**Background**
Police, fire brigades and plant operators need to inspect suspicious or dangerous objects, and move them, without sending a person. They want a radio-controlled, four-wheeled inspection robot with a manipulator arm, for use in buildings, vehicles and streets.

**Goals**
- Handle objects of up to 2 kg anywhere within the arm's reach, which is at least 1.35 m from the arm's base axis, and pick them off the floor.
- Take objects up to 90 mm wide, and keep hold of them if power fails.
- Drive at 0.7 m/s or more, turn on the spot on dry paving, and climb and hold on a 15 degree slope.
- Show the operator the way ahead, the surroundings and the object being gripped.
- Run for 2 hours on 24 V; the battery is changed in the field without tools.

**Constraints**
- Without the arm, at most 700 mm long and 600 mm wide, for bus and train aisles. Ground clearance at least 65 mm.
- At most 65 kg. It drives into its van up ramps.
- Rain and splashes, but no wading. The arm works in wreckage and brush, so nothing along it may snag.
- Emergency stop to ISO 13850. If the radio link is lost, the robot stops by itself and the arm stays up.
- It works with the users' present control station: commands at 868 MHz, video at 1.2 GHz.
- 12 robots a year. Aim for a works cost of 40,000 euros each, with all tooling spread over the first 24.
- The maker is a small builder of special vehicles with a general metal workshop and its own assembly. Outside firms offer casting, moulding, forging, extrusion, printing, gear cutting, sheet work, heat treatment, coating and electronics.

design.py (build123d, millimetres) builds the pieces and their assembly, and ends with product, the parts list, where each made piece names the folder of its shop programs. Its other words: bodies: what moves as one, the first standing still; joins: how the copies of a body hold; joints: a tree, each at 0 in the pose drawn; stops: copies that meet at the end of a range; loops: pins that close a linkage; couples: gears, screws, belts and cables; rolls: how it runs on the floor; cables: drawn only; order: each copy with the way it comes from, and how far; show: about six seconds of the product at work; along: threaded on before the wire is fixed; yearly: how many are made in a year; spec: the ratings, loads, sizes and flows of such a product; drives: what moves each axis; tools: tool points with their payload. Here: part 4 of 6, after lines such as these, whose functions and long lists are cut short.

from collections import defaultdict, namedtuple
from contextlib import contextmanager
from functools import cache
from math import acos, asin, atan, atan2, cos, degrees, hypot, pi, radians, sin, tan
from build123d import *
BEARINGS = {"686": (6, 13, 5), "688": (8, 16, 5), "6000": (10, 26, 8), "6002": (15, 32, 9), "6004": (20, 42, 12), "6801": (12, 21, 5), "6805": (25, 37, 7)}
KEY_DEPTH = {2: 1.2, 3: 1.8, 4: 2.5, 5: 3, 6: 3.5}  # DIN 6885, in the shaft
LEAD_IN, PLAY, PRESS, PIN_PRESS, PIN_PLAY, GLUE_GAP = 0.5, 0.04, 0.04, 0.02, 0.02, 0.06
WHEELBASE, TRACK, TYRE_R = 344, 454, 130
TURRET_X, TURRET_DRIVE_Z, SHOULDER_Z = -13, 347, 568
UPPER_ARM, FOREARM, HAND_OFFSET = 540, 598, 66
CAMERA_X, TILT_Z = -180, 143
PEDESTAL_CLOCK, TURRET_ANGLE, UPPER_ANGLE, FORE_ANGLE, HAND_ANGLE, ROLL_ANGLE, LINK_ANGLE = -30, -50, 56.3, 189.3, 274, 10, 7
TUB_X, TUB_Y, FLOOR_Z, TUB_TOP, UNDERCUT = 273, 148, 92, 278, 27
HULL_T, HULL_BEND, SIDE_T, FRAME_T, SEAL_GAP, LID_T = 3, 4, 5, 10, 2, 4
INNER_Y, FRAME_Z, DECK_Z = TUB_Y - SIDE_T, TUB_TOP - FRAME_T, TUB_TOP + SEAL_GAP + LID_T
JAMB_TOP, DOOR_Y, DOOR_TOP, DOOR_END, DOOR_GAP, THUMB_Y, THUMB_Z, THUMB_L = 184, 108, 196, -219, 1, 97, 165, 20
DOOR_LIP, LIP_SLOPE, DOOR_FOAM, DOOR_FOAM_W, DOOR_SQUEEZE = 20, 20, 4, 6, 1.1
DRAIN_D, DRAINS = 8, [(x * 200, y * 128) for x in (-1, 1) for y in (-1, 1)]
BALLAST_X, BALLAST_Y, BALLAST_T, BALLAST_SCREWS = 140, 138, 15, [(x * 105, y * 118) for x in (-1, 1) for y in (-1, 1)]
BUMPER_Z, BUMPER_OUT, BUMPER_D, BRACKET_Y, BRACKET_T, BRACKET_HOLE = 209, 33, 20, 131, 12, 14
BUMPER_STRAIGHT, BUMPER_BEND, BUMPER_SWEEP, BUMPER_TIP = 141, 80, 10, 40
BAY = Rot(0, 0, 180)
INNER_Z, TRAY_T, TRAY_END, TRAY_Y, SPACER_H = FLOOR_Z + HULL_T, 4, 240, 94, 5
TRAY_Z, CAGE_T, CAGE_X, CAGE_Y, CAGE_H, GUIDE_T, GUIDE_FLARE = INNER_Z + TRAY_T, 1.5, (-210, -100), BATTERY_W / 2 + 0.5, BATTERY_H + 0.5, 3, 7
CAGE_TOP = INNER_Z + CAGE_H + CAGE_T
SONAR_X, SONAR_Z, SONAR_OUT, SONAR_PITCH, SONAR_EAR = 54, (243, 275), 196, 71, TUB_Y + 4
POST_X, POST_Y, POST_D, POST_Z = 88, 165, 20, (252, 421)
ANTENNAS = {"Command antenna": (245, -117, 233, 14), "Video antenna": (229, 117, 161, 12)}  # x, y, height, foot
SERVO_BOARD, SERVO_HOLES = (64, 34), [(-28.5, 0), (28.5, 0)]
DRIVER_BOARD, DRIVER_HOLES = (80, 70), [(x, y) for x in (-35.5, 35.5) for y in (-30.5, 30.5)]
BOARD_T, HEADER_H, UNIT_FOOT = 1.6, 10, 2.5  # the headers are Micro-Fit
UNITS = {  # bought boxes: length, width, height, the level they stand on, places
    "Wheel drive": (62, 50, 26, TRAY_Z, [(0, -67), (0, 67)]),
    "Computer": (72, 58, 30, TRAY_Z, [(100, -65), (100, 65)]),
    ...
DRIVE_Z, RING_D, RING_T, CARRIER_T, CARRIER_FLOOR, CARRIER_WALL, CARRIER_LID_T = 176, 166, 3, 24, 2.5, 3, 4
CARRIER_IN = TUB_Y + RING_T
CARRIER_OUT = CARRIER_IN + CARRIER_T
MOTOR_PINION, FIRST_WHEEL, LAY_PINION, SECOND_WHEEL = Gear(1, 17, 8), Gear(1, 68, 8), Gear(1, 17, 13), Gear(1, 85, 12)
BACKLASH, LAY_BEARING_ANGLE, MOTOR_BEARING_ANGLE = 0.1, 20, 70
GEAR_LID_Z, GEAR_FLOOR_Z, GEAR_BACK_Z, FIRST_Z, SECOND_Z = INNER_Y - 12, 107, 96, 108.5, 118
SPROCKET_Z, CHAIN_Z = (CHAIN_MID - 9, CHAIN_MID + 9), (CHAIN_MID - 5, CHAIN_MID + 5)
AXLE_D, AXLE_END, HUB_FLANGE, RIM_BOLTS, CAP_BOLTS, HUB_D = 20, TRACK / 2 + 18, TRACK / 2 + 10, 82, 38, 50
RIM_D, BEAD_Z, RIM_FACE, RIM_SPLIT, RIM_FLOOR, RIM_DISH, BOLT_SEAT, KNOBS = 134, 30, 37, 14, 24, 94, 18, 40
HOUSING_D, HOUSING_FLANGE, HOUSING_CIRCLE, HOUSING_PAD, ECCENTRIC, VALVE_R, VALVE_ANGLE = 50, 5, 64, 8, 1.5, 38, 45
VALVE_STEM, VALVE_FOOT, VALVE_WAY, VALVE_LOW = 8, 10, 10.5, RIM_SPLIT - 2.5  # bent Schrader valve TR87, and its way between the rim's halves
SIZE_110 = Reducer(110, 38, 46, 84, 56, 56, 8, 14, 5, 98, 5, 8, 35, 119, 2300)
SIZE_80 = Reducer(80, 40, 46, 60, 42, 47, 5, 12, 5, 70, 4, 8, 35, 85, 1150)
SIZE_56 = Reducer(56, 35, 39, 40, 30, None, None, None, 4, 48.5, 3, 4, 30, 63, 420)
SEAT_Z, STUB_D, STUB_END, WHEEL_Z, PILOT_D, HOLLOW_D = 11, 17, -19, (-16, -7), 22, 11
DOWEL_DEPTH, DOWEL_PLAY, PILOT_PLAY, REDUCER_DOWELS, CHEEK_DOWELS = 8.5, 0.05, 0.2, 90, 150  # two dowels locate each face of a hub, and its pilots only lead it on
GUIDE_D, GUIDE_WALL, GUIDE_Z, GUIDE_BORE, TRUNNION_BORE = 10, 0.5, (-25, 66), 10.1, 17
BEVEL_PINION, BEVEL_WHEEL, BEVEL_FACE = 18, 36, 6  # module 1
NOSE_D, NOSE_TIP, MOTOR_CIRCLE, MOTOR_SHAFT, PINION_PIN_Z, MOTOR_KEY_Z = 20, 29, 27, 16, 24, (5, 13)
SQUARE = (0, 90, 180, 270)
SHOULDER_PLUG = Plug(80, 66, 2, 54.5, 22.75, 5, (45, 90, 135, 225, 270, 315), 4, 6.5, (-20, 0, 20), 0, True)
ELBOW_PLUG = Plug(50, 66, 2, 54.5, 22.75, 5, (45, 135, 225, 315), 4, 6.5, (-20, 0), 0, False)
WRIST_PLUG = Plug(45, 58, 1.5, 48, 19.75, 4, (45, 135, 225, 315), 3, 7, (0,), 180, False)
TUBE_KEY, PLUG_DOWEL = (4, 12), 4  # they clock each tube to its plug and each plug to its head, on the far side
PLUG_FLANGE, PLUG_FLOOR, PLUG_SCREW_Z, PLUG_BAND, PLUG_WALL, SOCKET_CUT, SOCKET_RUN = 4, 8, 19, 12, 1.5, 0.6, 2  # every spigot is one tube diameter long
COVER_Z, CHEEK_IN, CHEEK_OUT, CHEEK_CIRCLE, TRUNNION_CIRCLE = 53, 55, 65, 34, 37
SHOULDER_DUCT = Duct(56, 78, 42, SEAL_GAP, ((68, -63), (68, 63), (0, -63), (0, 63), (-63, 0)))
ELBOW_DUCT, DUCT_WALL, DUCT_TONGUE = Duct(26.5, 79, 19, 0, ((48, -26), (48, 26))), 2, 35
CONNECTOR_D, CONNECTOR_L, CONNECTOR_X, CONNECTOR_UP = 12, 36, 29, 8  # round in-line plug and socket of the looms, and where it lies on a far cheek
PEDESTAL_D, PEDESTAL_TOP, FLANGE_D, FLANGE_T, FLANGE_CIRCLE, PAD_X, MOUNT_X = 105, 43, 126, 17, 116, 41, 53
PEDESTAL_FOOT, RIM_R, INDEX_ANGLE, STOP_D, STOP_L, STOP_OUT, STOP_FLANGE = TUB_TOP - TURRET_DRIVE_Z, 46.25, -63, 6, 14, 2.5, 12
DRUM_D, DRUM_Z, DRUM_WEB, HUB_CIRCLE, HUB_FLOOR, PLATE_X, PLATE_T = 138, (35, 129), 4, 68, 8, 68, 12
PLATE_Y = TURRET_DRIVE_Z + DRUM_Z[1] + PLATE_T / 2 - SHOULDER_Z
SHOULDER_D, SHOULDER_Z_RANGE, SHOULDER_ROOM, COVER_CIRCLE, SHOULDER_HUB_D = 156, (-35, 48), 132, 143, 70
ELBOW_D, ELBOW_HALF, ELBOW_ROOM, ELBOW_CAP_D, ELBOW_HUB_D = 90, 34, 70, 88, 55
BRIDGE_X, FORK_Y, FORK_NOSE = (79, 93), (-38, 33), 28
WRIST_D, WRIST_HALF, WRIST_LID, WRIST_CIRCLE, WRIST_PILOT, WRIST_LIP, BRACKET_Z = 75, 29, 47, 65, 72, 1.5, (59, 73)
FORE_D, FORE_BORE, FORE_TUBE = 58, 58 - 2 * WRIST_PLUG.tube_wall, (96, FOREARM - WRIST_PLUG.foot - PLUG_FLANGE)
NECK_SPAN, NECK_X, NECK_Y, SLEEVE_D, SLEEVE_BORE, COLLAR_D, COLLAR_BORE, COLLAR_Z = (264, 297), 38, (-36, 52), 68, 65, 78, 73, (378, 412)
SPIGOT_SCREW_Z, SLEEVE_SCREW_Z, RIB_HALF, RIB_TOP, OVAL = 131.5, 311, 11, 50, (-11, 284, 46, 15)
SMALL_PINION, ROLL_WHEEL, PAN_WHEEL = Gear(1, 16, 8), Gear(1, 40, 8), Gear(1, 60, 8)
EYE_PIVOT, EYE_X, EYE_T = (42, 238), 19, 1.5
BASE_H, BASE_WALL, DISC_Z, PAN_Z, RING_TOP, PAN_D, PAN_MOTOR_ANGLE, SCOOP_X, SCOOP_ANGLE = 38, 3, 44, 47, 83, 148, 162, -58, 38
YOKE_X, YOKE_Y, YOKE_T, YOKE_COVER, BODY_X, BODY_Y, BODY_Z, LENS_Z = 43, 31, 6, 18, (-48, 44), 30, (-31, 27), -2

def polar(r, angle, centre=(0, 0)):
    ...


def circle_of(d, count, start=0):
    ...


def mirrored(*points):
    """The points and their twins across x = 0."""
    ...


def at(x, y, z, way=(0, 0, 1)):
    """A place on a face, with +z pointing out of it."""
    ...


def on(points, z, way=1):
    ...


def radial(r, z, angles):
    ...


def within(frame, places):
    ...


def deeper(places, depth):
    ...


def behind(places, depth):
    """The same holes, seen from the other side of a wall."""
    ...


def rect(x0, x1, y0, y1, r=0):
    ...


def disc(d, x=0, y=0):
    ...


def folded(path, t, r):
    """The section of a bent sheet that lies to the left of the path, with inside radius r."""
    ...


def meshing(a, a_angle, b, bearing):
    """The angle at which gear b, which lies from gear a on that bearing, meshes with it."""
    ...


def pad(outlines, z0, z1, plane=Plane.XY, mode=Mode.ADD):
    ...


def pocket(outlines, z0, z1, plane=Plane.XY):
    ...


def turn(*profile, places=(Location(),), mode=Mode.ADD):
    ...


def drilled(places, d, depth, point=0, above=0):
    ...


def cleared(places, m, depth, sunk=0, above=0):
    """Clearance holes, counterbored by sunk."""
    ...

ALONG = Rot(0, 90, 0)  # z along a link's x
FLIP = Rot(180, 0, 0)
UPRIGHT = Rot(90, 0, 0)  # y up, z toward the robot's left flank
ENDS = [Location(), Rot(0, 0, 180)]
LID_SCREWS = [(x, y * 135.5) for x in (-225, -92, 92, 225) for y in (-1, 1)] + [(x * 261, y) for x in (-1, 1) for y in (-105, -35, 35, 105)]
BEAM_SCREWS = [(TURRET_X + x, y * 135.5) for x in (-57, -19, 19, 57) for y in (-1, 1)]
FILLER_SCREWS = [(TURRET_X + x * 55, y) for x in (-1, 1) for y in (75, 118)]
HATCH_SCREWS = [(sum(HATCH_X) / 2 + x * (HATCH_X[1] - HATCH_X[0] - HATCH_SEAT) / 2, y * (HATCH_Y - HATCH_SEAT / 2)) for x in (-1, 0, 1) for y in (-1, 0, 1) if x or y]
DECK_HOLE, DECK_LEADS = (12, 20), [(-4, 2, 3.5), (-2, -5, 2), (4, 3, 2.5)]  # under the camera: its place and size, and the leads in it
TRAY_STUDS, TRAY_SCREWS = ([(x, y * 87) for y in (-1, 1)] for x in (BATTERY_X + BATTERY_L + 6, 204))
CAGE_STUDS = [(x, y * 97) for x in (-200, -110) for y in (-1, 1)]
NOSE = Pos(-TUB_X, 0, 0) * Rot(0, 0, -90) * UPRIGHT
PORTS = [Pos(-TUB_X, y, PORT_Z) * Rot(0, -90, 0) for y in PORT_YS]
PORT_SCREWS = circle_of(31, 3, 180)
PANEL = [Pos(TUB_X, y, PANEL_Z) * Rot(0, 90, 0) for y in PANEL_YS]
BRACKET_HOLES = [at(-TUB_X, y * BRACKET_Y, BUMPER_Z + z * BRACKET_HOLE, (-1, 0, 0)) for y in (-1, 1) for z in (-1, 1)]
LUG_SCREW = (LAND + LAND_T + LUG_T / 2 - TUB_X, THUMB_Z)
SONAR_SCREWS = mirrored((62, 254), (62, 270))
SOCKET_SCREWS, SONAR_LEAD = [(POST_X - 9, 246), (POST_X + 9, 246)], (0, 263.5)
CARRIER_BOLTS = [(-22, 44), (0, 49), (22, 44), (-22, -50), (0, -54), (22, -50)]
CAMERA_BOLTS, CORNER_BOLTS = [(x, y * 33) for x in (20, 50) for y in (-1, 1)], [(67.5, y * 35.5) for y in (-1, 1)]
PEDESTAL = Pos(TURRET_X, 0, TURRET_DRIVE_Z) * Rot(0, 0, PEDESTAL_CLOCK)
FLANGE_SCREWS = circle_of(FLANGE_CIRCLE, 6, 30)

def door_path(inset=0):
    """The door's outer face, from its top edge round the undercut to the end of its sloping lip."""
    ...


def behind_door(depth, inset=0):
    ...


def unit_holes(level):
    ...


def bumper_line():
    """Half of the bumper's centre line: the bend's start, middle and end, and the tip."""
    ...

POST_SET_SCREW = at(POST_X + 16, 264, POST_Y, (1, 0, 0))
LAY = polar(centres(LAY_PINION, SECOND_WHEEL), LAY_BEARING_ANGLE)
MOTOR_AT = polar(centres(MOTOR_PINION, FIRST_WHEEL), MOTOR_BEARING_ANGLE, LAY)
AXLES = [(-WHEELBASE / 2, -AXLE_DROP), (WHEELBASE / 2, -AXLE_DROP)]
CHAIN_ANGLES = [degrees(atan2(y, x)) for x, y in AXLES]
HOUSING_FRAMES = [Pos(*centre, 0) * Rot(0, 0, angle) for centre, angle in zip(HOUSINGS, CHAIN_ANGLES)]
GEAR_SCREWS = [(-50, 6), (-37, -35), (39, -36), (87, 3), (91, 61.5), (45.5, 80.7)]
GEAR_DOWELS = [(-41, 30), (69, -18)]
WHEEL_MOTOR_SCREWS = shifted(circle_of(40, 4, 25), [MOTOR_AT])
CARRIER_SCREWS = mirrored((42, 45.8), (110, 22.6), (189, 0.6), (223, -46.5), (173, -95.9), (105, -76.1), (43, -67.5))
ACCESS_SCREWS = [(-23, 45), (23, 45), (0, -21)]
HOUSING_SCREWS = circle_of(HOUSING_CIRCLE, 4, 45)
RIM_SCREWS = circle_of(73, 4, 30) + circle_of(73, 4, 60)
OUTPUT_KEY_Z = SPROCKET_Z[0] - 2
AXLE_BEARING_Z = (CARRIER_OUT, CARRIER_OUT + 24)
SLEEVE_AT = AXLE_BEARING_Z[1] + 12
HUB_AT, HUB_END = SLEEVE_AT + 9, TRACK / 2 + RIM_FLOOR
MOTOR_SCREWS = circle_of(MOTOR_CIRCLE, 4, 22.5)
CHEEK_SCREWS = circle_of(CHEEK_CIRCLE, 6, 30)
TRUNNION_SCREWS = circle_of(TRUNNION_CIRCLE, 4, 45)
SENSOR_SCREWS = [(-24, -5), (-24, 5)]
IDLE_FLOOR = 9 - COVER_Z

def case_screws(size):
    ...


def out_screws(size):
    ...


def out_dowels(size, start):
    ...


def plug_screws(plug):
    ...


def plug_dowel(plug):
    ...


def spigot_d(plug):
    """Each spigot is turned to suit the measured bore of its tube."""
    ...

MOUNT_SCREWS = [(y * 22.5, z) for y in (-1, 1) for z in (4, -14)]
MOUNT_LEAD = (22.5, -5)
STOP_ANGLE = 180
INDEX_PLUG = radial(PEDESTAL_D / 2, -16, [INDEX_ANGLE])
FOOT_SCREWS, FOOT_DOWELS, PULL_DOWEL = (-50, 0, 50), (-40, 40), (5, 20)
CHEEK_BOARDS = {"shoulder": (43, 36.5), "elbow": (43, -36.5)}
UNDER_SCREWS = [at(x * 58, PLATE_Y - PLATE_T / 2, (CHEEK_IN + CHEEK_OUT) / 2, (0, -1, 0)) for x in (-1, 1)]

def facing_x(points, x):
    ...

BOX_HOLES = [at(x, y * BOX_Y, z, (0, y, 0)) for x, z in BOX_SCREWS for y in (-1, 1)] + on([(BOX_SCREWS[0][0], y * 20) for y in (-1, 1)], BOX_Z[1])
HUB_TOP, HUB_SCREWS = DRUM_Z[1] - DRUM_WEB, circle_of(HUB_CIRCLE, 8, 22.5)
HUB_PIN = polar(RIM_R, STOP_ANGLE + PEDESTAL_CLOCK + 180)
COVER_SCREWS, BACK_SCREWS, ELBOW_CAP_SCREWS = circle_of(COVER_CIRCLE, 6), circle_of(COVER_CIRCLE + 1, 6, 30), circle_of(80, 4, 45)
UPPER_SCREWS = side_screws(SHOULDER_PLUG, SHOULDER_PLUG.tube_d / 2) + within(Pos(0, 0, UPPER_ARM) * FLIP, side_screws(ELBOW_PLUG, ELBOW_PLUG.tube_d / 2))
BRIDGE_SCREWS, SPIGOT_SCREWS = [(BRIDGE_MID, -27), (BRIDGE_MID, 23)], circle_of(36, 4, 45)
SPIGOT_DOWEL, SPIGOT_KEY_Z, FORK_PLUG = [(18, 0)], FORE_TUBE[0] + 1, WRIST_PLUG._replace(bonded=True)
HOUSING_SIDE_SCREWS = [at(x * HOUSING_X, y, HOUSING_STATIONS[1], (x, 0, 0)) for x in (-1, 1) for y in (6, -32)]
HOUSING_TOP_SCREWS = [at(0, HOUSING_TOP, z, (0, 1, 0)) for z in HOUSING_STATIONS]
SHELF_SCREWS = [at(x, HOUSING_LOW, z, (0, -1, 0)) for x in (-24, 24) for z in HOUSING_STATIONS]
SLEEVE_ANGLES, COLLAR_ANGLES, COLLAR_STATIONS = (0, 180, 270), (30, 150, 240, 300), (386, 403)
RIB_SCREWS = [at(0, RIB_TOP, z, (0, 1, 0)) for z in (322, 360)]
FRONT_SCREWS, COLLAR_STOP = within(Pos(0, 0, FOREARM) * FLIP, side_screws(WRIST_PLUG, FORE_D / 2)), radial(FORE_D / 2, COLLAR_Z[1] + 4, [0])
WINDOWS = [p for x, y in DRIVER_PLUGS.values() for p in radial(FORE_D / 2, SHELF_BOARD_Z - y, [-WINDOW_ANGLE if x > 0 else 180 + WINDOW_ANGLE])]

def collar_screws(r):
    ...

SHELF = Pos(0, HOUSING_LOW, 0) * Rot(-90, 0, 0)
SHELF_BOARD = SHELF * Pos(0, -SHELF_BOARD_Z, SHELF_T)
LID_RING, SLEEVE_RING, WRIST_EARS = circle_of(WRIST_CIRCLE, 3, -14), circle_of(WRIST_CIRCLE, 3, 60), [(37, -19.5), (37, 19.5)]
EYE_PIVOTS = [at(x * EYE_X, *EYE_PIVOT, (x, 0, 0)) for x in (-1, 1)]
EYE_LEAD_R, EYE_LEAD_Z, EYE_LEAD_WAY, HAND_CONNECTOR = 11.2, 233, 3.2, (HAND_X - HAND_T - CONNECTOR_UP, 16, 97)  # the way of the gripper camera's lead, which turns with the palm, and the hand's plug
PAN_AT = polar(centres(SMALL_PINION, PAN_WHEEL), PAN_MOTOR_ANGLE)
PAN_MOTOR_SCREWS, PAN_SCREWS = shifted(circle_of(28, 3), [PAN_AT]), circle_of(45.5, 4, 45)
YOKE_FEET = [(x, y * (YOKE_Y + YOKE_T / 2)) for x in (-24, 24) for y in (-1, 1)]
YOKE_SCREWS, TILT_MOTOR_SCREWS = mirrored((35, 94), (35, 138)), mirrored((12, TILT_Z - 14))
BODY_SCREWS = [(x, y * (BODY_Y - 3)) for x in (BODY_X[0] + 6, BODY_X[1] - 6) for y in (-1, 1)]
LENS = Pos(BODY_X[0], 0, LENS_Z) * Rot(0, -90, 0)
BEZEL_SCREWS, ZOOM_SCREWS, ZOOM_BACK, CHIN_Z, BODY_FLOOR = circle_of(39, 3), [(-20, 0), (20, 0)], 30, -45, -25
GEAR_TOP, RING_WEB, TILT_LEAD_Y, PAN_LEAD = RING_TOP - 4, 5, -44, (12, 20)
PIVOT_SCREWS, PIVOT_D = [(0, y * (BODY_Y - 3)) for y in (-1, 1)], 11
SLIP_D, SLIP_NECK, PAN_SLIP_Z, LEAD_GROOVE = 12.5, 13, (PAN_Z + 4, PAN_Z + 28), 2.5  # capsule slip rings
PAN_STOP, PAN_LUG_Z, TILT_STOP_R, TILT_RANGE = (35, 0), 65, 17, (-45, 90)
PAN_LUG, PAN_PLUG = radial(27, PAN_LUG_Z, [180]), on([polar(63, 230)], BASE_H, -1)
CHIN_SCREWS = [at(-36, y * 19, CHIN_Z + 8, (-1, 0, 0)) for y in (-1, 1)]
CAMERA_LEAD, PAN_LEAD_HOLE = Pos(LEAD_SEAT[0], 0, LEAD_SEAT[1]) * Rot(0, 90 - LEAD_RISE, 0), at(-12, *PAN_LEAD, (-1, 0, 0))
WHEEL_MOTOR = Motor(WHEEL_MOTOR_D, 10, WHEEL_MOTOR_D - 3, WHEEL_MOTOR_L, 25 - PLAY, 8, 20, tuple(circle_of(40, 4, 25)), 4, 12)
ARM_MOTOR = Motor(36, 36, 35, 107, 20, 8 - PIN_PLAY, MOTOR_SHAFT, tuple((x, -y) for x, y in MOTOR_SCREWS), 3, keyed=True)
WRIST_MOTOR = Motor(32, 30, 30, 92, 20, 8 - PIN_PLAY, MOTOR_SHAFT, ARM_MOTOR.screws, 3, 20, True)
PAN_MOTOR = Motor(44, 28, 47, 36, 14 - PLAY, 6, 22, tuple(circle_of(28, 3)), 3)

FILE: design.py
@cache
def make_door_seal():
    """Stuck on the door's inner face, all round, and drawn as it is before the frame squeezes it."""
    half, back = DOOR_Y - DOOR_GAP, HULL_T + DOOR_FOAM
    with BuildPart() as seal:
        pad(behind_door(back) - behind_door(HULL_T), -half, half)
        pocket(folded(door_path(DOOR_FOAM_W), back + 1, 0), DOOR_FOAM_W - half, half - DOOR_FOAM_W)
    return seal.part


@cache
def make_window(d, thick):
    with BuildPart() as glass:
        pad(disc(d), 0, thick)
    return glass.part


@cache
def make_read_head():
    with BuildPart() as head:
        pad(rect(-28, -12.8, -8.5, 8.5, 1), 0, 5)
        cleared(on(SENSOR_SCREWS, 5), 2.5, 5)
    return head.part


@cache
def make_zoom_camera():
    with BuildPart() as camera:
        pad(rect(BODY_X[0] + 14, ZOOM_BACK, -20, 20, 2), BODY_FLOOR, 21)
        turn((0, -15), (34, -15), (34, -5.5, 1), (22, -5.5), (18, -8), (0, -8), places=[LENS])
        drilled(on(ZOOM_SCREWS, BODY_FLOOR, -1), 3, 7)
    return camera.part


@cache
def make_gripper_camera():
    (y, z), half = EYE_PIVOT, EYE_X - EYE_T
    with BuildPart() as camera:
        pad(rect(-half, half, y - 14, y + 22, 1.5), z - 9, z + 11)
        drilled(deeper(EYE_PIVOTS, EYE_T), 3, 7)
        drilled(on([(0, y + 2)], z + 11), 12, 5)
        turn((16.2, 0), (20, 0), (20, 3, LEAD_IN), (16.2, 3), places=on([(0, y + 2)], z + 11))
        pocket(rect(-half - 1, half + 1, y - 15, y + 23) - rect(0.3 - half, half - 0.3, y - 13.7, y + 21.7, 1.2), z - 7, z - 6.6)  # the seam of its back cover
        drilled(on(mirrored((half - 3.5, y - 10.5), (half - 3.5, y + 18.5)), z - 9, -1), 4, 1.5)  # the cover's sunk screws
        drilled([at(0, y - 14, EYE_LEAD_Z + 1, (0, -1, 0))], 4, 3)  # its socket
    return camera.part


@cache
def make_gripper_lens():
    with BuildPart() as lens:
        turn((0, -4), (12, -4), (12, 0), (16, 0), (16, 13, LEAD_IN), (12, 13), (8, 11), (0, 11))
    return lens.part


# ================================================================ where each copy goes, in the order of assembly
PLACES, BODIES, JOINS, STEPS, SCREW_SIZES = defaultdict(list), defaultdict(list, chassis=[]), [], [[]], {}
JOINTS, COUPLES, DRIVES = [], [], []
UP, DOWN, RIGHT, LEFT, BACK, FRONT = (0, 0, 1), (0, 0, -1), (1, 0, 0), (-1, 0, 0), (0, 1, 0), (0, -1, 0)
WORLD = Location()


def point(frame, x=0, y=0, z=0):
    return [round(v, 4) for v in (frame * Pos(x, y, z)).position]


def way(frame, direction=UP):
    return [round(v, 7) for v in (frame * Pos(*direction)).position - frame.position]


def place(piece, frame, body):
    PLACES[piece].append(frame)
    BODIES[body].append(f"{piece}-{len(PLACES[piece])}")
    return BODIES[body][-1]


def step(copies, frame, come=UP, travel=60):
    STEPS[-1].append({"put": copies, "from": way(frame, come), "travel": travel})


def by_way_of(frame, *moves):
    """The last step's copies come in along these moves, counted from their place outward."""
    STEPS[-1][-1] = {"put": STEPS[-1][-1]["put"], "path": [way(frame, move) for move in moves]}


def put(piece, frame, body, come=UP, travel=60, **joins):
    """One copy, brought in from a direction of its own frame; press=other, glue=other and the like join it."""
    copy = place(piece, frame, body)
    step([copy], frame, come, travel)
    for kind, others in joins.items():
        JOINS.extend([copy, other, kind] for other in ([others] if isinstance(others, str) else others))
    return copy


def put_all(piece, frames, body, travel):
    """Copies that each come along their own z."""
    copies, batches = [place(piece, frame, body) for frame in frames], defaultdict(list)
    for copy, frame in zip(copies, frames):
        batches[tuple(round(v, 3) + 0.0 for v in way(frame))].append((copy, frame))
    for batch in batches.values():
        step([copy for copy, _ in batch], batch[0][1], UP, travel)
    return copies


def screws(kind, m, length, frame, holes, body, sunk=0, deep=0):
    name = f"{kind} screw M{m}x{length}"
    SCREW_SIZES[name] = (kind, m, length)
    return put_all(name, within(frame, deeper(holes, sunk)), body, length + sunk + deep + 2)


def pins(d, length, frame, holes, body, sunk, *into):
    """Dowels whose lower ends lie sunk below the holes' mouths."""
    copies = put_all(f"Pin {d}x{length}", within(frame, deeper(holes, sunk)), body, sunk + 8)
    JOINS.extend([copy, other, "press"] for copy in copies for other in into)
    return copies


def all_pressed(piece, frames, body, travel, into):
    JOINS.extend([copy, into, "press"] for copy in put_all(piece, frames, body, travel))


def key(d, width, z0, length, frame, body):
    return put(f"Key {width}x{length}", frame * Pos(d / 2 - KEY_DEPTH[width], 0, z0), body, RIGHT, 8)


def tube_key(d, z0, frame, body, spigot):
    JOINS.append([key(d, TUBE_KEY[0], z0, TUBE_KEY[1], frame, body), spigot, "glue"])


def bearing(size, frame, housing, outer_body, inner_body, come=UP, travel=25):
    """Presses a bearing into its housing, and gives its inner ring."""
    rings = [place(f"Bearing {size} {which} ring", frame, body) for which, body in (("outer", outer_body), ("inner", inner_body))]
    step(rings, frame, come, travel)
    JOINS.append([rings[0], housing, "press"])
    return rings[1]


@contextmanager
def group(name, frame, come=UP, travel=80):
    """What is put inside is built on the bench, and then brought in as one."""
    STEPS.append([])
    yield
    steps = STEPS.pop()
    STEPS[-1].append({"group": name, "steps": steps})
    step([f"@{name}"], frame, come, travel)


def hinge(name, parent, body, frame, **more):
    JOINTS.append({"name": name, "type": "hinge", "on": parent, "moves": body, "at": point(frame), "axis": way(frame), **more})


def geared(follower, driver, ratio, *copies, **more):
    COUPLES.append({"follows": follower, "drive": driver, "ratio": ratio, "between": list(copies), **more})


def drive(joint, motor, rated, peak, speed, brake=True):
    DRIVES.append({"joint": joint, "by": list(motor), "rated": rated, "peak": peak, "speed": speed, "brake": brake})


def motor_unit(name, motor, frame, body, rotor_body, *ends, turned=0, socket=0):
    """A bought motor with what it carries on its rear end."""
    copies, z = [place(name, frame, body), place(f"{name} rotor", frame * Rot(0, 0, turned), rotor_body)], motor.length
    for end, length in ends:
        copies.append(place(f"{name} {end}", frame * Pos(0, 0, -z) * Rot(0, 0, socket), body))
        z += length
    step(copies, frame, DOWN, 25)
    return copies[:2]


def circuit_board(piece, frame, holes, body, screw_length=10):
    """A board on spacers; the frame lies on the face that carries it."""
    put_all("Board spacer", within(frame, on(holes, 0)), body, 10)
    put(piece, frame * Pos(0, 0, SPACER_H), body)
    screws("Cap", 3, screw_length, frame, on(holes, SPACER_H + BOARD_T), body)


def put_units(level):
    for name, (*_, z, places) in UNITS.items():
        if z == level:
            put_all(name, within(BAY, on(places, z)), "chassis", 50)


def assemble_tub():
    body = "chassis"
    hull = put("Hull", UPRIGHT, body, BACK)
    for piece, studs, come in (("Stud M4x15", CAGE_STUDS, DOWN), ("Stud M3x10", unit_holes(INNER_Z), DOWN), ("Tray stud", TRAY_STUDS, UP)):
        for stud in within(BAY, on(studs, FLOOR_Z)):
            put(piece, stud, body, come, 18, press=hull)
    walls = [put(piece, end * NOSE, body, weld=hull) for piece, end in zip(("Nose plate", "Tail plate"), ENDS)]  # TIG
    frame = put("Deck frame", WORLD, body, weld=walls)
    for end in ENDS:
        put("Side plate", end * UPRIGHT, body, weld=[hull, *walls, frame])
    for end, wall in zip(ENDS, walls):
        put("Door frame", end * UPRIGHT, body, glue=[hull, wall])
        by_way_of(end, (-9, 0, 0), (0, 0, 30), (30, 0, 0), (0, 0, 200))
        STEPS[-1][-1]["turn"] = {"at": point(end, DOOR_END, 0, INNER_Z), "axis": way(end, BACK), "angle": 30}  # its sill is hooked over the floor's edge, and it swings up
    all_pressed("Drain valve", on(DRAINS, FLOOR_Z, -1), body, 10, hull)
    put("Ballast plate", WORLD, body, DOWN)
    screws("Cap", 5, 12, WORLD, on(BALLAST_SCREWS, INNER_Z), body)
    put_units(INNER_Z)
    by_way_of(BAY, (0, 0, 30), (0, 40, 0), (0, 0, 180))
    put_all("Lock nut M3", within(BAY, on(unit_holes(INNER_Z), INNER_Z + UNIT_FOOT)), body, 20)
    for end in ENDS:
        nose = end * Pos(-TUB_X, 0, BUMPER_Z)
        with group(f"bumper {ENDS.index(end) + 1}", nose, LEFT):
            bar = nose * Pos(-BUMPER_OUT, 0, 0)
            tube = put("Bumper", bar, body)
            for side in (-1, 1):
                put("Bumper bracket", nose * Pos(0, side * BRACKET_Y, 0) * UPRIGHT, body, RIGHT, weld=tube)
            for side in (-1, 1):
                x, y = bumper_line()[-1]
                put("Bumper plug", bar * at(x, side * y, 0, (sin(radians(BUMPER_SWEEP)), side * cos(radians(BUMPER_SWEEP)), 0)), body, press=tube)
        for holes, side in ((BRACKET_HOLES[:2], 1), (BRACKET_HOLES[2:], -1)):
            screws("Cap", 5, 12, end, behind(holes, HULL_T), body)
            by_way_of(end, (35, 0, 0), (0, side * 25, 0), (0, 0, 100))
    for end in ENDS:
        for side in (0, 180):
            put("Door lug", end * Pos(LUG_SCREW[0], 0, THUMB_Z) * Rot(side, 0, 0), body)
            by_way_of(end, (35, 0, 0), (0, 25 if side else -25, 0), (0, 0, 140))
    for end in ENDS:
        screws("Countersunk", 4, 16, end * UPRIGHT, on(mirrored(LUG_SCREW), TUB_Y), body)
    for k, (port, insert) in enumerate(zip(PORTS, ("Lamp", "Driving camera", "Lamp")), 1):
        with group(f"port {k}", port, UP, 40):
            bezel = put("Port bezel", port, body)
            put("Port window", port * Pos(0, 0, 2.5), body, DOWN, 20, glue=bezel)
            put(insert, port * Pos(0, 0, 2.5), body, DOWN, 20, glue=bezel)
        screws("Countersunk", 3, 10, port, on(PORT_SCREWS, 6), body)
    with group("battery cage", WORLD, UP, 200):
        cage = put("Battery cage", BAY * Pos(0, 0, INNER_Z) * Rot(0, 90, 0) * Rot(0, 0, 90), body)
        for stud in within(BAY, on(unit_holes(CAGE_TOP), CAGE_TOP - CAGE_T)):
            put("Stud M3x10", stud, body, DOWN, 15, press=cage)
        put_units(CAGE_TOP)
        put_all("Lock nut M3", within(BAY, on(unit_holes(CAGE_TOP), CAGE_TOP + UNIT_FOOT)), body, 20)
    for side, come in ((Location(), UP), (Pos(0, 0, GUIDE_T) * FLIP, DOWN)):
        put("Battery guide", BAY * Pos(0, 0, INNER_Z + CAGE_T) * side, body, come, 200)
    put_all("Lock nut M4", within(BAY, on(CAGE_STUDS, INNER_Z + CAGE_T + GUIDE_T)), body, 12)
    for hole, device in zip(PANEL, ("Main switch", "Stop button", "Charging socket")):
        put(device, hole, body)
        put("Panel nut", hole * Pos(0, 0, -HULL_T) * FLIP, body, travel=45)


def assemble_wheel(name, axle, spin):
    """Hub and wheel on an axle that is in place."""
    turning = axle * Rot(0, 0, spin)
    put("Seal sleeve", turning * Pos(0, 0, SLEEVE_AT), name)
    key(AXLE_D, 6, HUB_AT + 2, 20, turning, name)
    put("Wheel hub", turning, name)
    put("Hub washer", turning * Pos(0, 0, AXLE_END), name)
    screws("Countersunk", 6, 16, turning, on([(0, 0)], AXLE_END + 4), name)
    put("Hub cap", turning * Pos(0, 0, HUB_END), name)
    screws("Cap", 3, 10, turning, on(circle_of(CAP_BOLTS, 4, 30), HUB_END + 3), name)
    middle = turning * Pos(0, 0, TRACK / 2)
    with group(name, middle, UP, 100):
        put("Inner rim", middle, name)
        with group(f"{name}'s tyre", middle):
            tyre, stem = put("Tyre", axle * Pos(0, 0, TRACK / 2), name), middle * Rot(0, 0, VALVE_ANGLE)
            put("Valve", stem * Pos(VALVE_R, 0, VALVE_LOW + VALVE_WAY / 2), name, glue=tyre)
            by_way_of(stem, (0, 0, -5), (-30, 0, 0), (0, 0, 70))
        put("Outer rim", middle, name, travel=80)
        screws("Cap", 4, 10, middle, on(RIM_SCREWS, HUB_FLANGE - TRACK / 2, -1), name, deep=45)
    screws("Cap", 6, 16, middle, on(circle_of(RIM_BOLTS, 4), BOLT_SEAT), name, deep=20)
    return tyre

def assemble_drive(side, flank_frame):
    body, frame = "chassis", flank_frame * Pos(0, DRIVE_Z, 0)
    output, lay, rotor = (f"{side} {name}" for name in ("output shaft", "layshaft", "motor shaft"))
    lay_angle = meshing(SECOND_WHEEL, 0, LAY_PINION, LAY_BEARING_ANGLE)
    motor_angle = meshing(FIRST_WHEEL, lay_angle, MOTOR_PINION, MOTOR_BEARING_ANGLE)
    lay_frame, motor_frame = frame * Pos(*LAY, 0) * Rot(0, 0, lay_angle), frame * Pos(*MOTOR_AT, 0)
    with group(f"{side} gearbox", frame):
        case = put("Gear case", frame, body)
        with group(f"{side} motor", frame, DOWN, 30):
            motor = motor_unit("Wheel motor", WHEEL_MOTOR, motor_frame * Pos(0, 0, GEAR_BACK_Z), body, rotor, ("brake", 26), ("encoder", WHEEL_MOTOR.encoder), turned=motor_angle)
            pinion_frame = motor_frame * Rot(0, 0, motor_angle) * Pos(0, 0, FIRST_Z)
            pinion = put("Motor pinion", pinion_frame, rotor)
            screws("Set", 3, 4, pinion_frame, radial(7.5, -5.5, [0]), rotor)
        screws("Cap", 4, 12, frame, on(WHEEL_MOTOR_SCREWS, GEAR_FLOOR_Z), body, sunk=5)
        low = [bearing("6002", frame * Pos(0, 0, GEAR_FLOOR_Z - 9), case, body, output), bearing("6000", lay_frame * Pos(0, 0, GEAR_FLOOR_Z - 8), case, body, lay)]
        with group(lay, frame):
            layshaft = put("Layshaft", lay_frame, lay)
            key(12, 4, FIRST_Z - 0.5, 8, lay_frame, lay)
            first = put("First wheel", lay_frame * Pos(0, 0, FIRST_Z), lay, DOWN, press=layshaft)
        with group(output, frame):
            shaft = put("Output shaft", frame, output)
            key(15, 5, SECOND_Z + 1, 10, frame, output)
            second = put("Second wheel", frame * Pos(0, 0, SECOND_Z), output)
            put("Shim ring", frame * Pos(0, 0, SECOND_Z + SECOND_WHEEL.width), output)
        pins(5, 16, frame, on(GEAR_DOWELS, GEAR_LID_Z), body, 7, case)
        with group(f"{side} gear lid", frame):
            lid = put("Gear lid", frame, body)
            high = [bearing("6002", frame * Pos(0, 0, GEAR_LID_Z), lid, body, output, DOWN), bearing("6000", lay_frame * Pos(0, 0, GEAR_LID_Z), lid, body, lay, DOWN)]
        JOINS.extend([ring, on_shaft, "press"] for rings in (low, high) for ring, on_shaft in zip(rings, (shaft, layshaft)))
        screws("Cap", 4, 16, frame, on(GEAR_SCREWS, INNER_Y), body, sunk=5)
    by_way_of(frame, (0, 0, -46), *[(24, 0, 0)] * (side == "right"), (0, 170, 0))  # the second gearbox is lowered ahead of its place, past the first one's motor
    put("Carrier ring", frame, body)
    put("Carrier case", frame, body)
    screws("Cap", 6, 20, frame, on(CARRIER_BOLTS, CARRIER_IN + CARRIER_FLOOR), body)
    key(15, 5, OUTPUT_KEY_Z, 16, frame, output)
    lid_frame, wheels, chains = frame * Pos(0, 0, CARRIER_OUT), [], {}
    with group(f"{side} axles", frame):  # the chains are laid on the open lid, and their sprocket goes onto its shaft with it
        put("Carrier lid", lid_frame, body)
        for (x, y), seat_frame, flip, spin in zip(AXLES, within(frame, HOUSING_FRAMES), (180, 0), (20, 75)):
            axle = frame * Pos(x, y, 0)
            name, turning = f"{side} {'front' if point(axle)[0] < 0 else 'rear'} wheel", axle * Rot(0, 0, spin)
            with group(f"{name} housing", axle):
                housing = put("Axle housing", seat_frame, body)
                rings = [bearing("6004", axle * Pos(0, 0, AXLE_BEARING_Z[0]), housing, body, name, DOWN)]
                put("Bearing spacer", axle * Pos(0, 0, AXLE_BEARING_Z[0] + BEARINGS["6004"][2]), name)
                rings.append(bearing("6004", axle * Pos(0, 0, AXLE_BEARING_Z[1]), housing, body, name))
                put("Axle seal", axle * Pos(0, 0, SLEEVE_AT + 0.7), body, press=housing)
            screws("Cap", 4, 14, seat_frame, on(HOUSING_SCREWS, CARRIER_OUT + HOUSING_PAD + HOUSING_FLANGE), body)
            put("Axle", turning, name, DOWN, 80, press=rings)
            key(AXLE_D, 6, SPROCKET_Z[0] + 1.5, 14, turning, name)
            hub = turning * Pos(0, 0, sum(SPROCKET_Z) / 2) * Rot(flip, 0, 0)
            sprocket = put("Axle sprocket", hub, name, UP if flip else DOWN, 25)
            screws("Set", 4, 5, hub, radial(17.5, -1, [0]), name)
            wheels.append((name, axle, spin, sprocket))
        driver = put("Drive sprocket", frame, output, DOWN)
        for (name, *_, sprocket), angle, z in zip(wheels, CHAIN_ANGLES, CHAIN_Z):
            chains[name] = sprocket, place("Chain", frame * Pos(0, 0, z) * Rot(0, 0, angle), body)
            STEPS[-1].append({"put": [chains[name][1]], "in_place": "wound"})
    screws("Countersunk", 3, 10, lid_frame, on(CARRIER_SCREWS, CARRIER_LID_T), body)
    put("Sprocket washer", frame * Pos(0, 0, SPROCKET_Z[1]), output)
    screws("Countersunk", 5, 12, frame, on([(0, 0)], SPROCKET_Z[1] + 4), output)
    put("Carrier cover", lid_frame * Pos(0, 0, CARRIER_LID_T), body)
    screws("Countersunk", 3, 16, lid_frame, on(ACCESS_SCREWS, CARRIER_LID_T + 13), body)
    tyres = [[name, assemble_wheel(name, axle, spin)] for name, axle, spin, _ in wheels]
    for name, axis in ((output, frame), (lay, lay_frame), (rotor, motor_frame), *((w[0], w[1]) for w in wheels)):
        hinge(name, body, name, axis * Pos(0, 0, GEAR_LID_Z if name in (output, lay) else GEAR_BACK_Z if name == rotor else SLEEVE_AT))
    front, rear = f"{side} front wheel", f"{side} rear wheel"
    COUPLES.append({"follows": output, "drive": front, "between": [driver, chains[front][0]], "belt": chains[front][1]})
    COUPLES.append({"follows": rear, "drive": output, "between": [chains[rear][0], driver], "belt": chains[rear][1]})
    geared(lay, output, -SECOND_WHEEL.teeth / LAY_PINION.teeth, layshaft, second)
    geared(rotor, lay, -FIRST_WHEEL.teeth / MOTOR_PINION.teeth, pinion, first)
    drive(front, motor, 27, 40, 360)  # 0.64 Nm x 50 x 0.85; a turn on the spot on dry paving takes 25
    return tyres


def assemble_deck():
    body = "chassis"
    for k, end in enumerate(ENDS, 1):
        flank_frame = end * UPRIGHT
        put("Sonar grommet", flank_frame * Pos(*SONAR_LEAD, TUB_Y), body, press=f"Side plate-{k}")
        with group(f"sonar {k}", flank_frame):
            box = put("Sonar box", flank_frame, body)
            for x, z in mirrored((SONAR_PITCH / 2, sum(SONAR_Z) / 2)):
                put("Sonar transducer", flank_frame * Pos(x, z, SONAR_OUT + 0.5), body, glue=box)
        screws("Button", 3, 8, flank_frame, on(SONAR_SCREWS, SONAR_EAR), body)
    put("Post socket", UPRIGHT, body)
    screws("Cap", 5, 30, UPRIGHT, on(SOCKET_SCREWS, 180), body, sunk=7)
    screws("Set", 5, 5, ENDS[1] * UPRIGHT, on(SOCKET_SCREWS, TUB_Y), body)  # they shut the far flank's spare threads
    put("Post", Pos(POST_X, -POST_Y, 0), body)
    screws("Set", 5, 6, UPRIGHT, [POST_SET_SCREW], body)
    put("Star knob", Pos(POST_X, -POST_Y, POST_Z[1]), body)
    put("Deck beam", WORLD, body)
    screws("Countersunk", 4, 10, WORLD, on(BEAM_SCREWS, TUB_TOP), body)
    put("Deck gasket", Pos(0, 0, TUB_TOP), body)
    put_all("Gasket spacer", on(LID_SCREWS + FILLER_SCREWS, TUB_TOP), body, 10)
    under = Pos(0, 0, DECK_Z - LID_T)
    with group("deck lid", WORLD):
        lid = put("Deck lid", under, body)
        put("Hatch ledge", under, body, DOWN, glue=lid)
        put("Deck grommet", Pos(CAMERA_X + DECK_HOLE[0], 0, DECK_Z), body, press=lid)
        for name, (x, y, *_) in ANTENNAS.items():
            put(name, Pos(x, y, DECK_Z), body)
            put("Thin nut M8", under * Pos(x, y, 0) * FLIP, body, travel=10)
    put("Deck filler", under, body)
    screws("Countersunk", 4, 12, WORLD, on(LID_SCREWS + FILLER_SCREWS, DECK_Z), body)
    put("Hatch gasket", under, body)
    put_all("Gasket spacer", within(under, on(HATCH_SCREWS, 0)), body, 10)
    put("Hatch", under * Pos(0, 0, SEAL_GAP), body)
    screws("Countersunk", 3, 8, WORLD, on(HATCH_SCREWS, DECK_Z), body)


CAMERA = Pos(CAMERA_X, 0, DECK_Z)
TILT = CAMERA * Pos(0, 0, TILT_Z)


def assemble_camera():
    body, pan, tilt = "chassis", "camera yoke", "camera"
    pinion_angle = meshing(PAN_WHEEL, 0, SMALL_PINION, PAN_MOTOR_ANGLE) + 180
    pinion_frame = CAMERA * Pos(*PAN_AT, PAN_Z + SMALL_PINION.width) * Rot(0, 0, pinion_angle) * FLIP
    with group("camera base", CAMERA):
        put("Base grommet", CAMERA * PAN_LEAD_HOLE, body, press=put("Camera base", CAMERA, body))
    screws("Cap", 3, 45, CAMERA, on(CORNER_BOLTS, BASE_H), body)
    with group("pan drive", CAMERA):
        post = put("Pan disc", CAMERA, body)
        motor = motor_unit("Pan motor", PAN_MOTOR, CAMERA * Pos(*PAN_AT, BASE_H), body, "pan shaft", turned=pinion_angle)
        screws("Countersunk", 3, 12, CAMERA, on(PAN_MOTOR_SCREWS, DISC_Z), body)
        pinion = put("Small pinion", pinion_frame, "pan shaft", DOWN)
        screws("Set", 3, 3, pinion_frame, radial(5.5, -2.5, [0]), "pan shaft")
        pins(5, 30, CAMERA, on([PAN_STOP], DISC_Z), body, DISC_Z - BASE_H, post)
        screws("Cap", 6, 6, CAMERA, PAN_PLUG, body)
    screws("Cap", 4, 50, CAMERA, on(CAMERA_BOLTS, DISC_Z), body)
    with group("pan gear", CAMERA):
        gear = put("Pan gear", CAMERA, pan)
        pins(4, 16, CAMERA, PAN_LUG, pan, 6, gear)  # meets the pin in the disc 3 degrees past either end of the range; the pan is homed there
        JOINS.extend([bearing("6805", CAMERA * Pos(0, 0, PAN_Z + z), gear, pan, body, come), post, "press"] for z, come in ((0, DOWN), (18, UP)))
    clip = place("Circlip 25", CAMERA * Pos(0, 0, PAN_Z + 25.05), body)
    step([clip], CAMERA)
    JOINS.append([clip, post, "snap"])
    flanks = [CAMERA * end * UPRIGHT for end in ENDS]
    with group("camera yoke", CAMERA):
        hat = put("Camera ring", CAMERA, pan)
        cheeks = [put("Camera cheek", flank_frame, pan, BACK) for flank_frame in flanks]
        screws("Cap", 3, 10, CAMERA, on(YOKE_FEET, RING_TOP - RING_WEB, -1), pan)
    screws("Countersunk", 3, 10, CAMERA, on(PAN_SCREWS, RING_TOP), pan)
    slip = [place("Pan slip ring", CAMERA * Pos(0, 0, PAN_SLIP_Z[0]), body), place("Pan slip ring rotor", CAMERA * Pos(0, 0, PAN_SLIP_Z[1]), pan)]
    step(slip, CAMERA, UP, 40)
    JOINS.extend([copy, other, "glue"] for copy, other in zip(slip, (post, hat)))
    with group("camera", TILT):
        case = put("Camera body", TILT, tilt)
        put("Camera grommet", TILT * CAMERA_LEAD, tilt, press=case)
        screws("Button", 2.5, 4, TILT, CHIN_SCREWS, tilt)
        put("Zoom camera", TILT, tilt)
        screws("Cap", 3, 8, TILT, on(ZOOM_SCREWS, BODY_Z[0] + 2, -1), tilt, deep=16)
        put("Lens window", TILT * LENS, tilt)
        put("Lens bezel", TILT * LENS, tilt)
        screws("Cap", 2.5, 6, TILT * LENS, on(BEZEL_SCREWS, 6), tilt, sunk=3)
    for name, flank_frame, cheek in zip(("driven pivot", "idle pivot"), flanks, cheeks):
        with group(name, flank_frame):  # the pivot is pressed into its bearing on the bench; both go into the cheek by the outer ring
            ring = bearing("6801", flank_frame * Pos(0, TILT_Z, YOKE_Y + YOKE_T - 5), cheek, pan, tilt)
            put("Tilt pivot", flank_frame * Pos(0, TILT_Z, 0), tilt, press=ring)
    screws("Set", 3, 6, TILT, on(PIVOT_SCREWS, (PIVOT_D - PLAY) / 2 + 6), tilt, deep=16)
    pins(3, 8, flanks[1], on([(0, TILT_Z - TILT_STOP_R)], YOKE_Y + YOKE_T), pan, YOKE_T + 3, cheeks[1])  # the tilt is homed on it
    put("Camera lid", TILT * Pos(0, 0, BODY_Z[1]), tilt)
    screws("Cap", 2.5, 6, TILT, on(BODY_SCREWS, BODY_Z[1] + 3), tilt, sunk=1.5)
    face = flanks[0] * Pos(0, TILT_Z, YOKE_Y + YOKE_T)
    tilt_motor = [place("Tilt motor", face, pan), place("Tilt motor output", face, tilt)]
    step(tilt_motor, face)
    screws("Cap", 3, 16, flanks[0], on(TILT_MOTOR_SCREWS, YOKE_Y + YOKE_T + 13), pan, sunk=3)
    for flank_frame in flanks:
        put("Cheek cover", flank_frame * Pos(0, 0, YOKE_Y + YOKE_T), pan)
        screws("Cap", 3, 20, flank_frame, on(YOKE_SCREWS, YOKE_Y + YOKE_T + YOKE_COVER), pan, sunk=2)
    hinge("camera pan", body, pan, CAMERA * Pos(0, 0, PAN_Z), range=[-170, 170])
    hinge("pan shaft", body, "pan shaft", pinion_frame * FLIP)
    hinge("camera tilt", pan, tilt, TILT * Rot(-90, 0, 0), range=list(TILT_RANGE))
    geared("pan shaft", "camera pan", -PAN_WHEEL.teeth / SMALL_PINION.teeth, pinion, gear)
    drive("camera pan", motor, 1, 2, 60, brake=False)
    drive("camera tilt", tilt_motor, 0.5, 1, 45, brake=False)  # its worm locks itself


def assemble_reducer(joint, size, frame, output_frame, body, output_body):
    """The reducer with its bevel wheel, bolted into a joint head."""
    name, shaft = f"Reducer {size.d}", f"{joint} input"
    turned = frame * Rot(0, 0, 180 / BEVEL_WHEEL)
    with group(f"{joint} reducer", frame):
        copies = [place(f"{name} case", frame, body), place(f"{name} output", output_frame, output_body), place(f"{name} input", turned, shaft)]
        step(copies, frame)
        if size.dowel_circle:
            pins(size.dowel_d, size.dowel_l, output_frame, on(out_dowels(size, REDUCER_DOWELS), size.face), output_body, size.dowel_l / 2, copies[1])
        key(STUB_D, 3, WHEEL_Z[0] + 0.5, 8, turned, shaft)
        wheel = put("Bevel wheel", turned * FLIP, shaft, travel=20)
        put("Circlip 17", turned * Pos(0, 0, WHEEL_Z[0] - 1.05) * Rot(0, 0, 180), shaft, DOWN, 10, snap=copies[2])
    screws("Cap", size.case_m, size.case_screw, frame, on(case_screws(size), size.case_end), body)
    hinge(shaft, body, shaft, frame)
    return copies, wheel


def assemble_cartridge(joint, frame, body, holder, holder_frame, face, motor_name, motor, shaft_name):
    """Pinion shaft, bearing and bevel pinion are built up on a plug or mount; the motor slides in last, so nothing is pressed through its gearhead."""
    axis, rotor = frame * ALONG, f"{joint} pinion"
    motor_frame, wall = axis * Pos(0, 0, face) * FLIP, MOUNT_X - PAD_X if holder_frame is frame else PLUG_FLOOR
    with group(f"{joint} cartridge", axis):
        nose = put(holder, holder_frame, body)
        with group(f"{joint} pinion shaft", axis, DOWN):
            shaft = put(shaft_name, axis, rotor)
            JOINS.append([bearing("688", axis * Pos(0, 0, NOSE_TIP), nose, body, rotor, DOWN), shaft, "press"])
        pinion = put("Bevel pinion", axis, rotor, DOWN, 20)
        pins(3, 14, axis, radial(7, PINION_PIN_Z, [0]), rotor, 14, shaft)
        with group(f"{joint} motor", axis, UP, 90):
            copies = motor_unit(motor_name, motor, motor_frame, body, rotor, ("brake", 20), ("encoder", motor.encoder), socket=180 * (joint == "turret"))
            key(motor.shaft, 3, MOTOR_KEY_Z[0], MOTOR_KEY_Z[1] - MOTOR_KEY_Z[0], motor_frame, rotor)
        screws("Cap", 3, wall + 2, axis, on(MOTOR_SCREWS, face - wall, -1), body, sunk=3.5)
    hinge(rotor, body, rotor, axis * Pos(0, 0, NOSE_TIP))
    return copies, pinion


def arm_gearing(joint, size, sense, reducer, wheel, motor, pinion, *rating):
    """Sense is +1 where the output turns with the joint, and -1 where the case does."""
    geared(f"{joint} input", joint, -sense * size.ratio, reducer[2], reducer[1], unit=True)
    geared(f"{joint} pinion", f"{joint} input", BEVEL_WHEEL / BEVEL_PINION, pinion, wheel)
    drive(joint, motor, *rating)


def assemble_head(joint, size, plug, frame, output_frame, body, output_body, sense, motor_name, motor, shaft_name, *rating):
    """Head, reducer and motor cartridge of a pitch joint."""
    head = put("Shoulder drum" if size is SIZE_110 else f"{joint.capitalize()} head", frame, body)
    pins(PLUG_DOWEL, 12, frame * ALONG, on(plug_dowel(plug), plug.foot), body, 6, head)
    reducer, wheel = assemble_reducer(joint, size, frame, output_frame, body, output_body)
    copies, pinion = assemble_cartridge(joint, frame, body, f"{joint.capitalize()} plug", frame * ALONG, plug.foot + PLUG_FLOOR, motor_name, motor, shaft_name)
    screws("Steel" if plug.screw_m == 5 else "Cap", plug.screw_m, 16, frame * ALONG, on(plug_screws(plug), plug.foot + PLUG_FLOOR), body)
    tube_key(spigot_d(plug), plug.foot + PLUG_FLANGE + 1, frame * ALONG * Rot(0, 0, plug.key_angle), body, f"{joint.capitalize()} plug-1")
    arm_gearing(joint, size, sense, reducer, wheel, copies, pinion, *rating)
    return reducer


def assemble_hub(piece, size, frame, body):
    with group(piece.lower(), frame):
        pins(size.dowel_d, size.dowel_l, frame, on(out_dowels(size, CHEEK_DOWELS), CHEEK_IN), body, DOWEL_DEPTH, put(piece, frame, body))
    screws("Steel", size.out_m, 12, frame, on(out_screws(size), CHEEK_IN), body, sunk=size.out_m + 0.5)


def assemble_idle_cover(piece, frame, body, fork_body):
    with group(piece.lower(), frame, DOWN):
        cover = put(piece, frame, body)
        ring = bearing("6805", frame * Pos(0, 0, -COVER_Z), cover, body, fork_body, DOWN)
        put("Angle sensor", frame * Pos(0, 0, IDLE_FLOOR), body)
        screws("Cap", 2.5, 8, frame, on(SENSOR_SCREWS, IDLE_FLOOR + 5), body)
    return ring


def loom_connector(frame, body, carrier):
    """A plug in its socket, whose foot is stuck on the carrier."""
    halves = [place(f"Loom {half}", frame, body) for half in ("socket", "plug")]
    step(halves, frame, LEFT, 20)
    JOINS.append([halves[0], carrier, "glue"])


def guide_bush(frame, body, tube, end):
    """On the lower (0) or upper (1) end of a guide tube."""
    put("Guide bush", frame * on([(0, 0)], GUIDE_Z[end], 2 * end - 1)[0], body, travel=90, press=tube)


def cheek_board(name):
    return SHOULDER_FOOT * Pos(*CHEEK_BOARDS[name], -CHEEK_OUT) * FLIP * Rot(0, 0, 180)


def assemble_trunnion(joint, frame, body, ring, cheek):
    with group(f"{joint} trunnion", frame, DOWN):
        trunnion = put("Trunnion", frame, body, press=ring)
        put("Magnet ring", frame * Pos(0, 0, IDLE_FLOOR + 1), body, glue=trunnion)
    screws("Cap", 4, 12, frame, on(TRUNNION_SCREWS, -CHEEK_OUT - 4, -1), body)
    loom_connector(frame * Pos(CONNECTOR_X, 0, -CHEEK_OUT - CONNECTOR_UP) * FLIP * ALONG, body, cheek)


def assemble_duct(piece, frame, body, duct):
    face = frame * Pos(0, 0, -CHEEK_OUT) * FLIP
    if duct.gap:
        put("Duct gasket", face, body)
        put_all("Gasket spacer", within(face, on(duct.ears, 0)), body, 10)
    put(piece, face * Pos(0, 0, duct.gap), body)
    screws("Cap", 3, 8 + duct.gap, face, on(duct.ears, duct.gap + 3), body)


def foot_dowels(side, plate):
    all_pressed("Pull dowel", within(SHOULDER, deeper(on([(x, PLATE_Y) for x in FOOT_DOWELS], side * CHEEK_OUT, side), PULL_DOWEL[1])), "turret", 28, plate)


TURRET = Pos(TURRET_X, 0, TURRET_DRIVE_Z) * Rot(0, 0, TURRET_ANGLE)
SHOULDER = Pos(0, 0, SHOULDER_Z - TURRET_DRIVE_Z) * TURRET * UPRIGHT
SHOULDER_FOOT = SHOULDER * Rot(0, 0, -90)
UPPER = SHOULDER * Rot(0, 0, UPPER_ANGLE)
ELBOW = UPPER * Pos(UPPER_ARM, 0, 0) * Rot(0, 0, 180)
FORK = UPPER * Pos(UPPER_ARM, 0, 0) * Rot(0, 0, FORE_ANGLE - UPPER_ANGLE)
FORE = FORK * ALONG * Rot(0, 0, 180)
WRIST = FORK * Pos(FOREARM, 0, 0) * Rot(0, 180, 0)
BRACKET = FORK * Pos(FOREARM, 0, 0) * Rot(0, 0, HAND_ANGLE - FORE_ANGLE) * FLIP
HAND = BRACKET * Pos(0, 0, HAND_OFFSET) * ALONG * Rot(0, 0, 180)
PALM = HAND * Rot(0, 0, ROLL_ANGLE)


def assemble_turret():
    body, turret = "chassis", "turret"
    pedestal = put("Pedestal", PEDESTAL, body)
    screws("Cap", 6, 25, PEDESTAL, on(FLANGE_SCREWS, PEDESTAL_FOOT + FLANGE_T), body)
    put("Index switch", PEDESTAL * Pos(*polar(RIM_R, INDEX_ANGLE), PEDESTAL_TOP), body, glue=pedestal)
    screws("Set", 4, 4, PEDESTAL, INDEX_PLUG, body)
    pins(STOP_D, STOP_L, PEDESTAL, on([polar(RIM_R, STOP_ANGLE)], PEDESTAL_TOP), body, STOP_L - STOP_OUT, pedestal)
    reducer, wheel = assemble_reducer("turret", SIZE_80, PEDESTAL, TURRET, body, turret)
    motor, pinion = assemble_cartridge("turret", PEDESTAL, body, "Motor mount", PEDESTAL, MOUNT_X, "Arm motor", ARM_MOTOR, "Short pinion shaft")
    screws("Cap", 4, 20, PEDESTAL, facing_x(MOUNT_SCREWS, MOUNT_X), body)
    put("Mount grommet", PEDESTAL * facing_x([MOUNT_LEAD], MOUNT_X)[0], body, press="Motor mount-1")
    put("Motor box", PEDESTAL, body, RIGHT, 150)
    screws("Button", 3, 8, PEDESTAL, BOX_HOLES, body)
    with group("turret hub", TURRET):
        hub = put("Turret hub", TURRET, turret)
        pins(STOP_D, STOP_L, TURRET, on([HUB_PIN], SIZE_80.face + STOP_FLANGE), turret, STOP_FLANGE + STOP_OUT, hub)
        tube = put("Guide tube", TURRET, turret, DOWN, 30, glue=hub)
        guide_bush(TURRET, turret, tube, 1)
    screws("Steel", SIZE_80.out_m, 18, TURRET, on(out_screws(SIZE_80), SIZE_80.face + HUB_FLOOR), turret)
    guide_bush(TURRET, turret, tube, 0)
    by_way_of(WORLD, (0, 0, -180), (-320, 0, 0))  # through the front door
    with group("turret drum", TURRET, UP, 110):
        put("Turret seal", TURRET * Pos(0, 0, DRUM_Z[0] + LEAD_IN), turret, DOWN, press=put("Turret drum", TURRET, turret))
    with group("turret plate", TURRET):
        plate = put("Turret plate", TURRET * Pos(0, 0, DRUM_Z[1]), turret)
        put("Turret grommet", TURRET * Pos(0, 0, DRUM_Z[1]), turret, DOWN, 20, press=plate)
    screws("Steel", 5, 20, TURRET, on(HUB_SCREWS, DRUM_Z[1] + PLATE_T), turret, sunk=5.5)
    put("Far cheek", SHOULDER_FOOT, turret, DOWN)
    foot_dowels(-1, plate)
    screws("Cap", 6, 20, SHOULDER, on([(x, PLATE_Y) for x in FOOT_SCREWS[::2]], -CHEEK_OUT, -1), turret)
    hinge("turret", body, turret, TURRET * Pos(0, 0, SIZE_80.face), range=[-170 - TURRET_ANGLE, 170 - TURRET_ANGLE])
    arm_gearing("turret", SIZE_80, 1, reducer, wheel, motor, pinion, 40, 80, 20)
    return plate


def assemble_upper_arm(plate):
    body, turret, forearm = "upper arm", "turret", "forearm"
    with group("shoulder", UPPER, RIGHT, 200):
        assemble_head("shoulder", SIZE_110, SHOULDER_PLUG, UPPER, SHOULDER, body, turret, -1, "Arm motor", ARM_MOTOR, "Shoulder pinion shaft", 122, 240, 15)
        assemble_hub("Shoulder hub", SIZE_110, SHOULDER, turret)
        with group("shoulder cover", UPPER):
            put("Shoulder seal", UPPER * Pos(0, 0, SHOULDER_Z_RANGE[1] - 1), body, DOWN, press=put("Shoulder cover", UPPER, body))
        screws("Button", 5, 12, UPPER, on(COVER_SCREWS, COVER_Z), body, sunk=1.2)
        ring = assemble_idle_cover("Shoulder back", UPPER, body, turret)
        screws("Cap", 4, 12, UPPER, on(BACK_SCREWS, SHOULDER_Z_RANGE[0] - 4, -1), body)
    with group("near cheek", SHOULDER):
        cheek = put("Near cheek", SHOULDER, turret)
        screws("Cap", 3, 6, SHOULDER, UNDER_SCREWS, turret)
    foot_dowels(1, plate)
    screws("Cap", 6, 20, SHOULDER, on([(x, PLATE_Y) for x in FOOT_SCREWS], CHEEK_OUT), turret)
    screws("Steel", 5, 18, SHOULDER, on(CHEEK_SCREWS, CHEEK_OUT), turret)
    put("Shoulder centre", SHOULDER * Pos(0, 0, CHEEK_OUT), turret, press=cheek)
    assemble_trunnion("shoulder", SHOULDER_FOOT, turret, ring, "Far cheek-1")
    for name in CHEEK_BOARDS:
        circuit_board("Servo board", cheek_board(name), SERVO_HOLES, turret, 12)
    put("Upper tube", UPPER * ALONG, body, travel=160, glue="Shoulder plug-1")  # epoxy on 130 cm2, which the peak of 240 Nm loads with under 6 MPa
    with group("elbow", UPPER, RIGHT, 170):
        reducer = assemble_head("elbow", SIZE_80, ELBOW_PLUG, ELBOW, FORK, body, forearm, 1, "Arm motor", ARM_MOTOR, "Elbow pinion shaft", 70, 140, 20)
        assemble_hub("Elbow hub", SIZE_80, FORK, forearm)
        with group("elbow cap", ELBOW):
            put("Elbow seal", ELBOW * Pos(0, 0, 47), body, DOWN, press=put("Elbow cap", ELBOW, body, press=reducer[0]))
    screws("Button", 4, 6, UPPER * ALONG, UPPER_SCREWS, body)
    ring = assemble_idle_cover("Elbow back", ELBOW, body, forearm)
    screws("Cap", 4, 10, ELBOW, on(ELBOW_CAP_SCREWS, -ELBOW_HALF - 4, -1), body)
    assemble_duct("Shoulder duct", SHOULDER_FOOT, turret, SHOULDER_DUCT)
    hinge("shoulder", turret, body, SHOULDER, range=[-46, 134])
    return ring

def assemble_forearm(ring):
    body, hand = "forearm", "hand"
    with group("forearm", FORK, UP, 140):
        fork = put("Elbow fork", FORK, body)
        pins(PLUG_DOWEL, 12, FORE, on(SPIGOT_DOWEL, BRIDGE_X[1]), body, 6, fork)
        spigot = put("Fork spigot", FORE, body)
        screws("Steel", 5, 20, FORE, on(SPIGOT_SCREWS, BRIDGE_X[1] + 8), body)
        tube_key(spigot_d(FORK_PLUG), SPIGOT_KEY_Z, FORE * Rot(0, 0, FORK_PLUG.key_angle), body, spigot)
        tube = put("Forearm tube", FORE, body, travel=80, glue=spigot)
        put("End plate", FORE, body, travel=440)
        screws("Button", 4, 6, FORE, radial(FORE_D / 2, SPIGOT_SCREW_Z, SQUARE), body)
        all_pressed("Tube grommet", within(FORE, WINDOWS), body, 10, tube)
        block = put("Forearm block", FORE, body, travel=330, glue=tube)
        put("Block cap", FORE * Plane.YZ.location * Pos(*OVAL[:2], NECK_X - 1), body, glue=block)
        with group("forearm board", FORE * SHELF, DOWN):
            put("Board shelf", FORE * SHELF, body)
            circuit_board("Driver board", FORE * SHELF_BOARD, DRIVER_HOLES, body)
        screws("Button", 3, 8, FORE, SHELF_SCREWS, body)
        put("Forearm cover", FORE, body, BACK, 110)
        screws("Button", 3, 6, FORE, HOUSING_SIDE_SCREWS + HOUSING_TOP_SCREWS, body)
        put("Forearm sleeve", FORE, body, travel=260)
        screws("Button", 3, 8, FORE, radial(SLEEVE_D / 2, SLEEVE_SCREW_Z, SLEEVE_ANGLES), body)
        put("Sleeve rib", FORE, body, BACK)
        screws("Button", 2.5, 18, FORE, RIB_SCREWS, body, sunk=1)
        put("Forearm collar", FORE, body, travel=180)
        screws("Countersunk", 3, 8, FORE, collar_screws(COLLAR_D / 2), body)
        screws("Button", 3, 4, FORE, COLLAR_STOP, body)
        with group("wrist", FORE, UP, 150):
            assemble_head("wrist", SIZE_56, WRIST_PLUG, WRIST, BRACKET, body, hand, 1, "Wrist motor", WRIST_MOTOR, "Short pinion shaft", 15, 30, 30)
            with group("wrist sleeve", WRIST):
                put("Wrist seal", WRIST * Pos(0, 0, BRACKET_Z[0] - 7), body, DOWN, press=put("Wrist sleeve", WRIST, body))
            screws("Countersunk", 3, 35, WRIST, on(SLEEVE_RING, BRACKET_Z[0] - 2), body)
        screws("Button", WRIST_PLUG.side_m, 6, FORE, FRONT_SCREWS, body)
    screws("Steel", 5, 12, FORK, on(CHEEK_SCREWS, CHEEK_OUT), body, sunk=5)
    put("Elbow centre", FORK * Pos(0, 0, CHEEK_OUT), body, glue=fork)
    cheek = put("Fork cheek", FORK, body, DOWN)
    screws("Cap", 6, 25, FORK, on(BRIDGE_SCREWS, -CHEEK_OUT, -1), body)
    assemble_trunnion("elbow", FORK, body, ring, cheek)
    assemble_duct("Elbow duct", FORK, body, ELBOW_DUCT)
    hinge("elbow", "upper arm", body, FORK, range=[-167, 3])
    bent = HAND_ANGLE - FORE_ANGLE
    hinge("wrist", body, hand, WRIST * Pos(0, 0, SIZE_56.face), range=[round(bent - 100), round(bent + 100)])


LOOPS = []
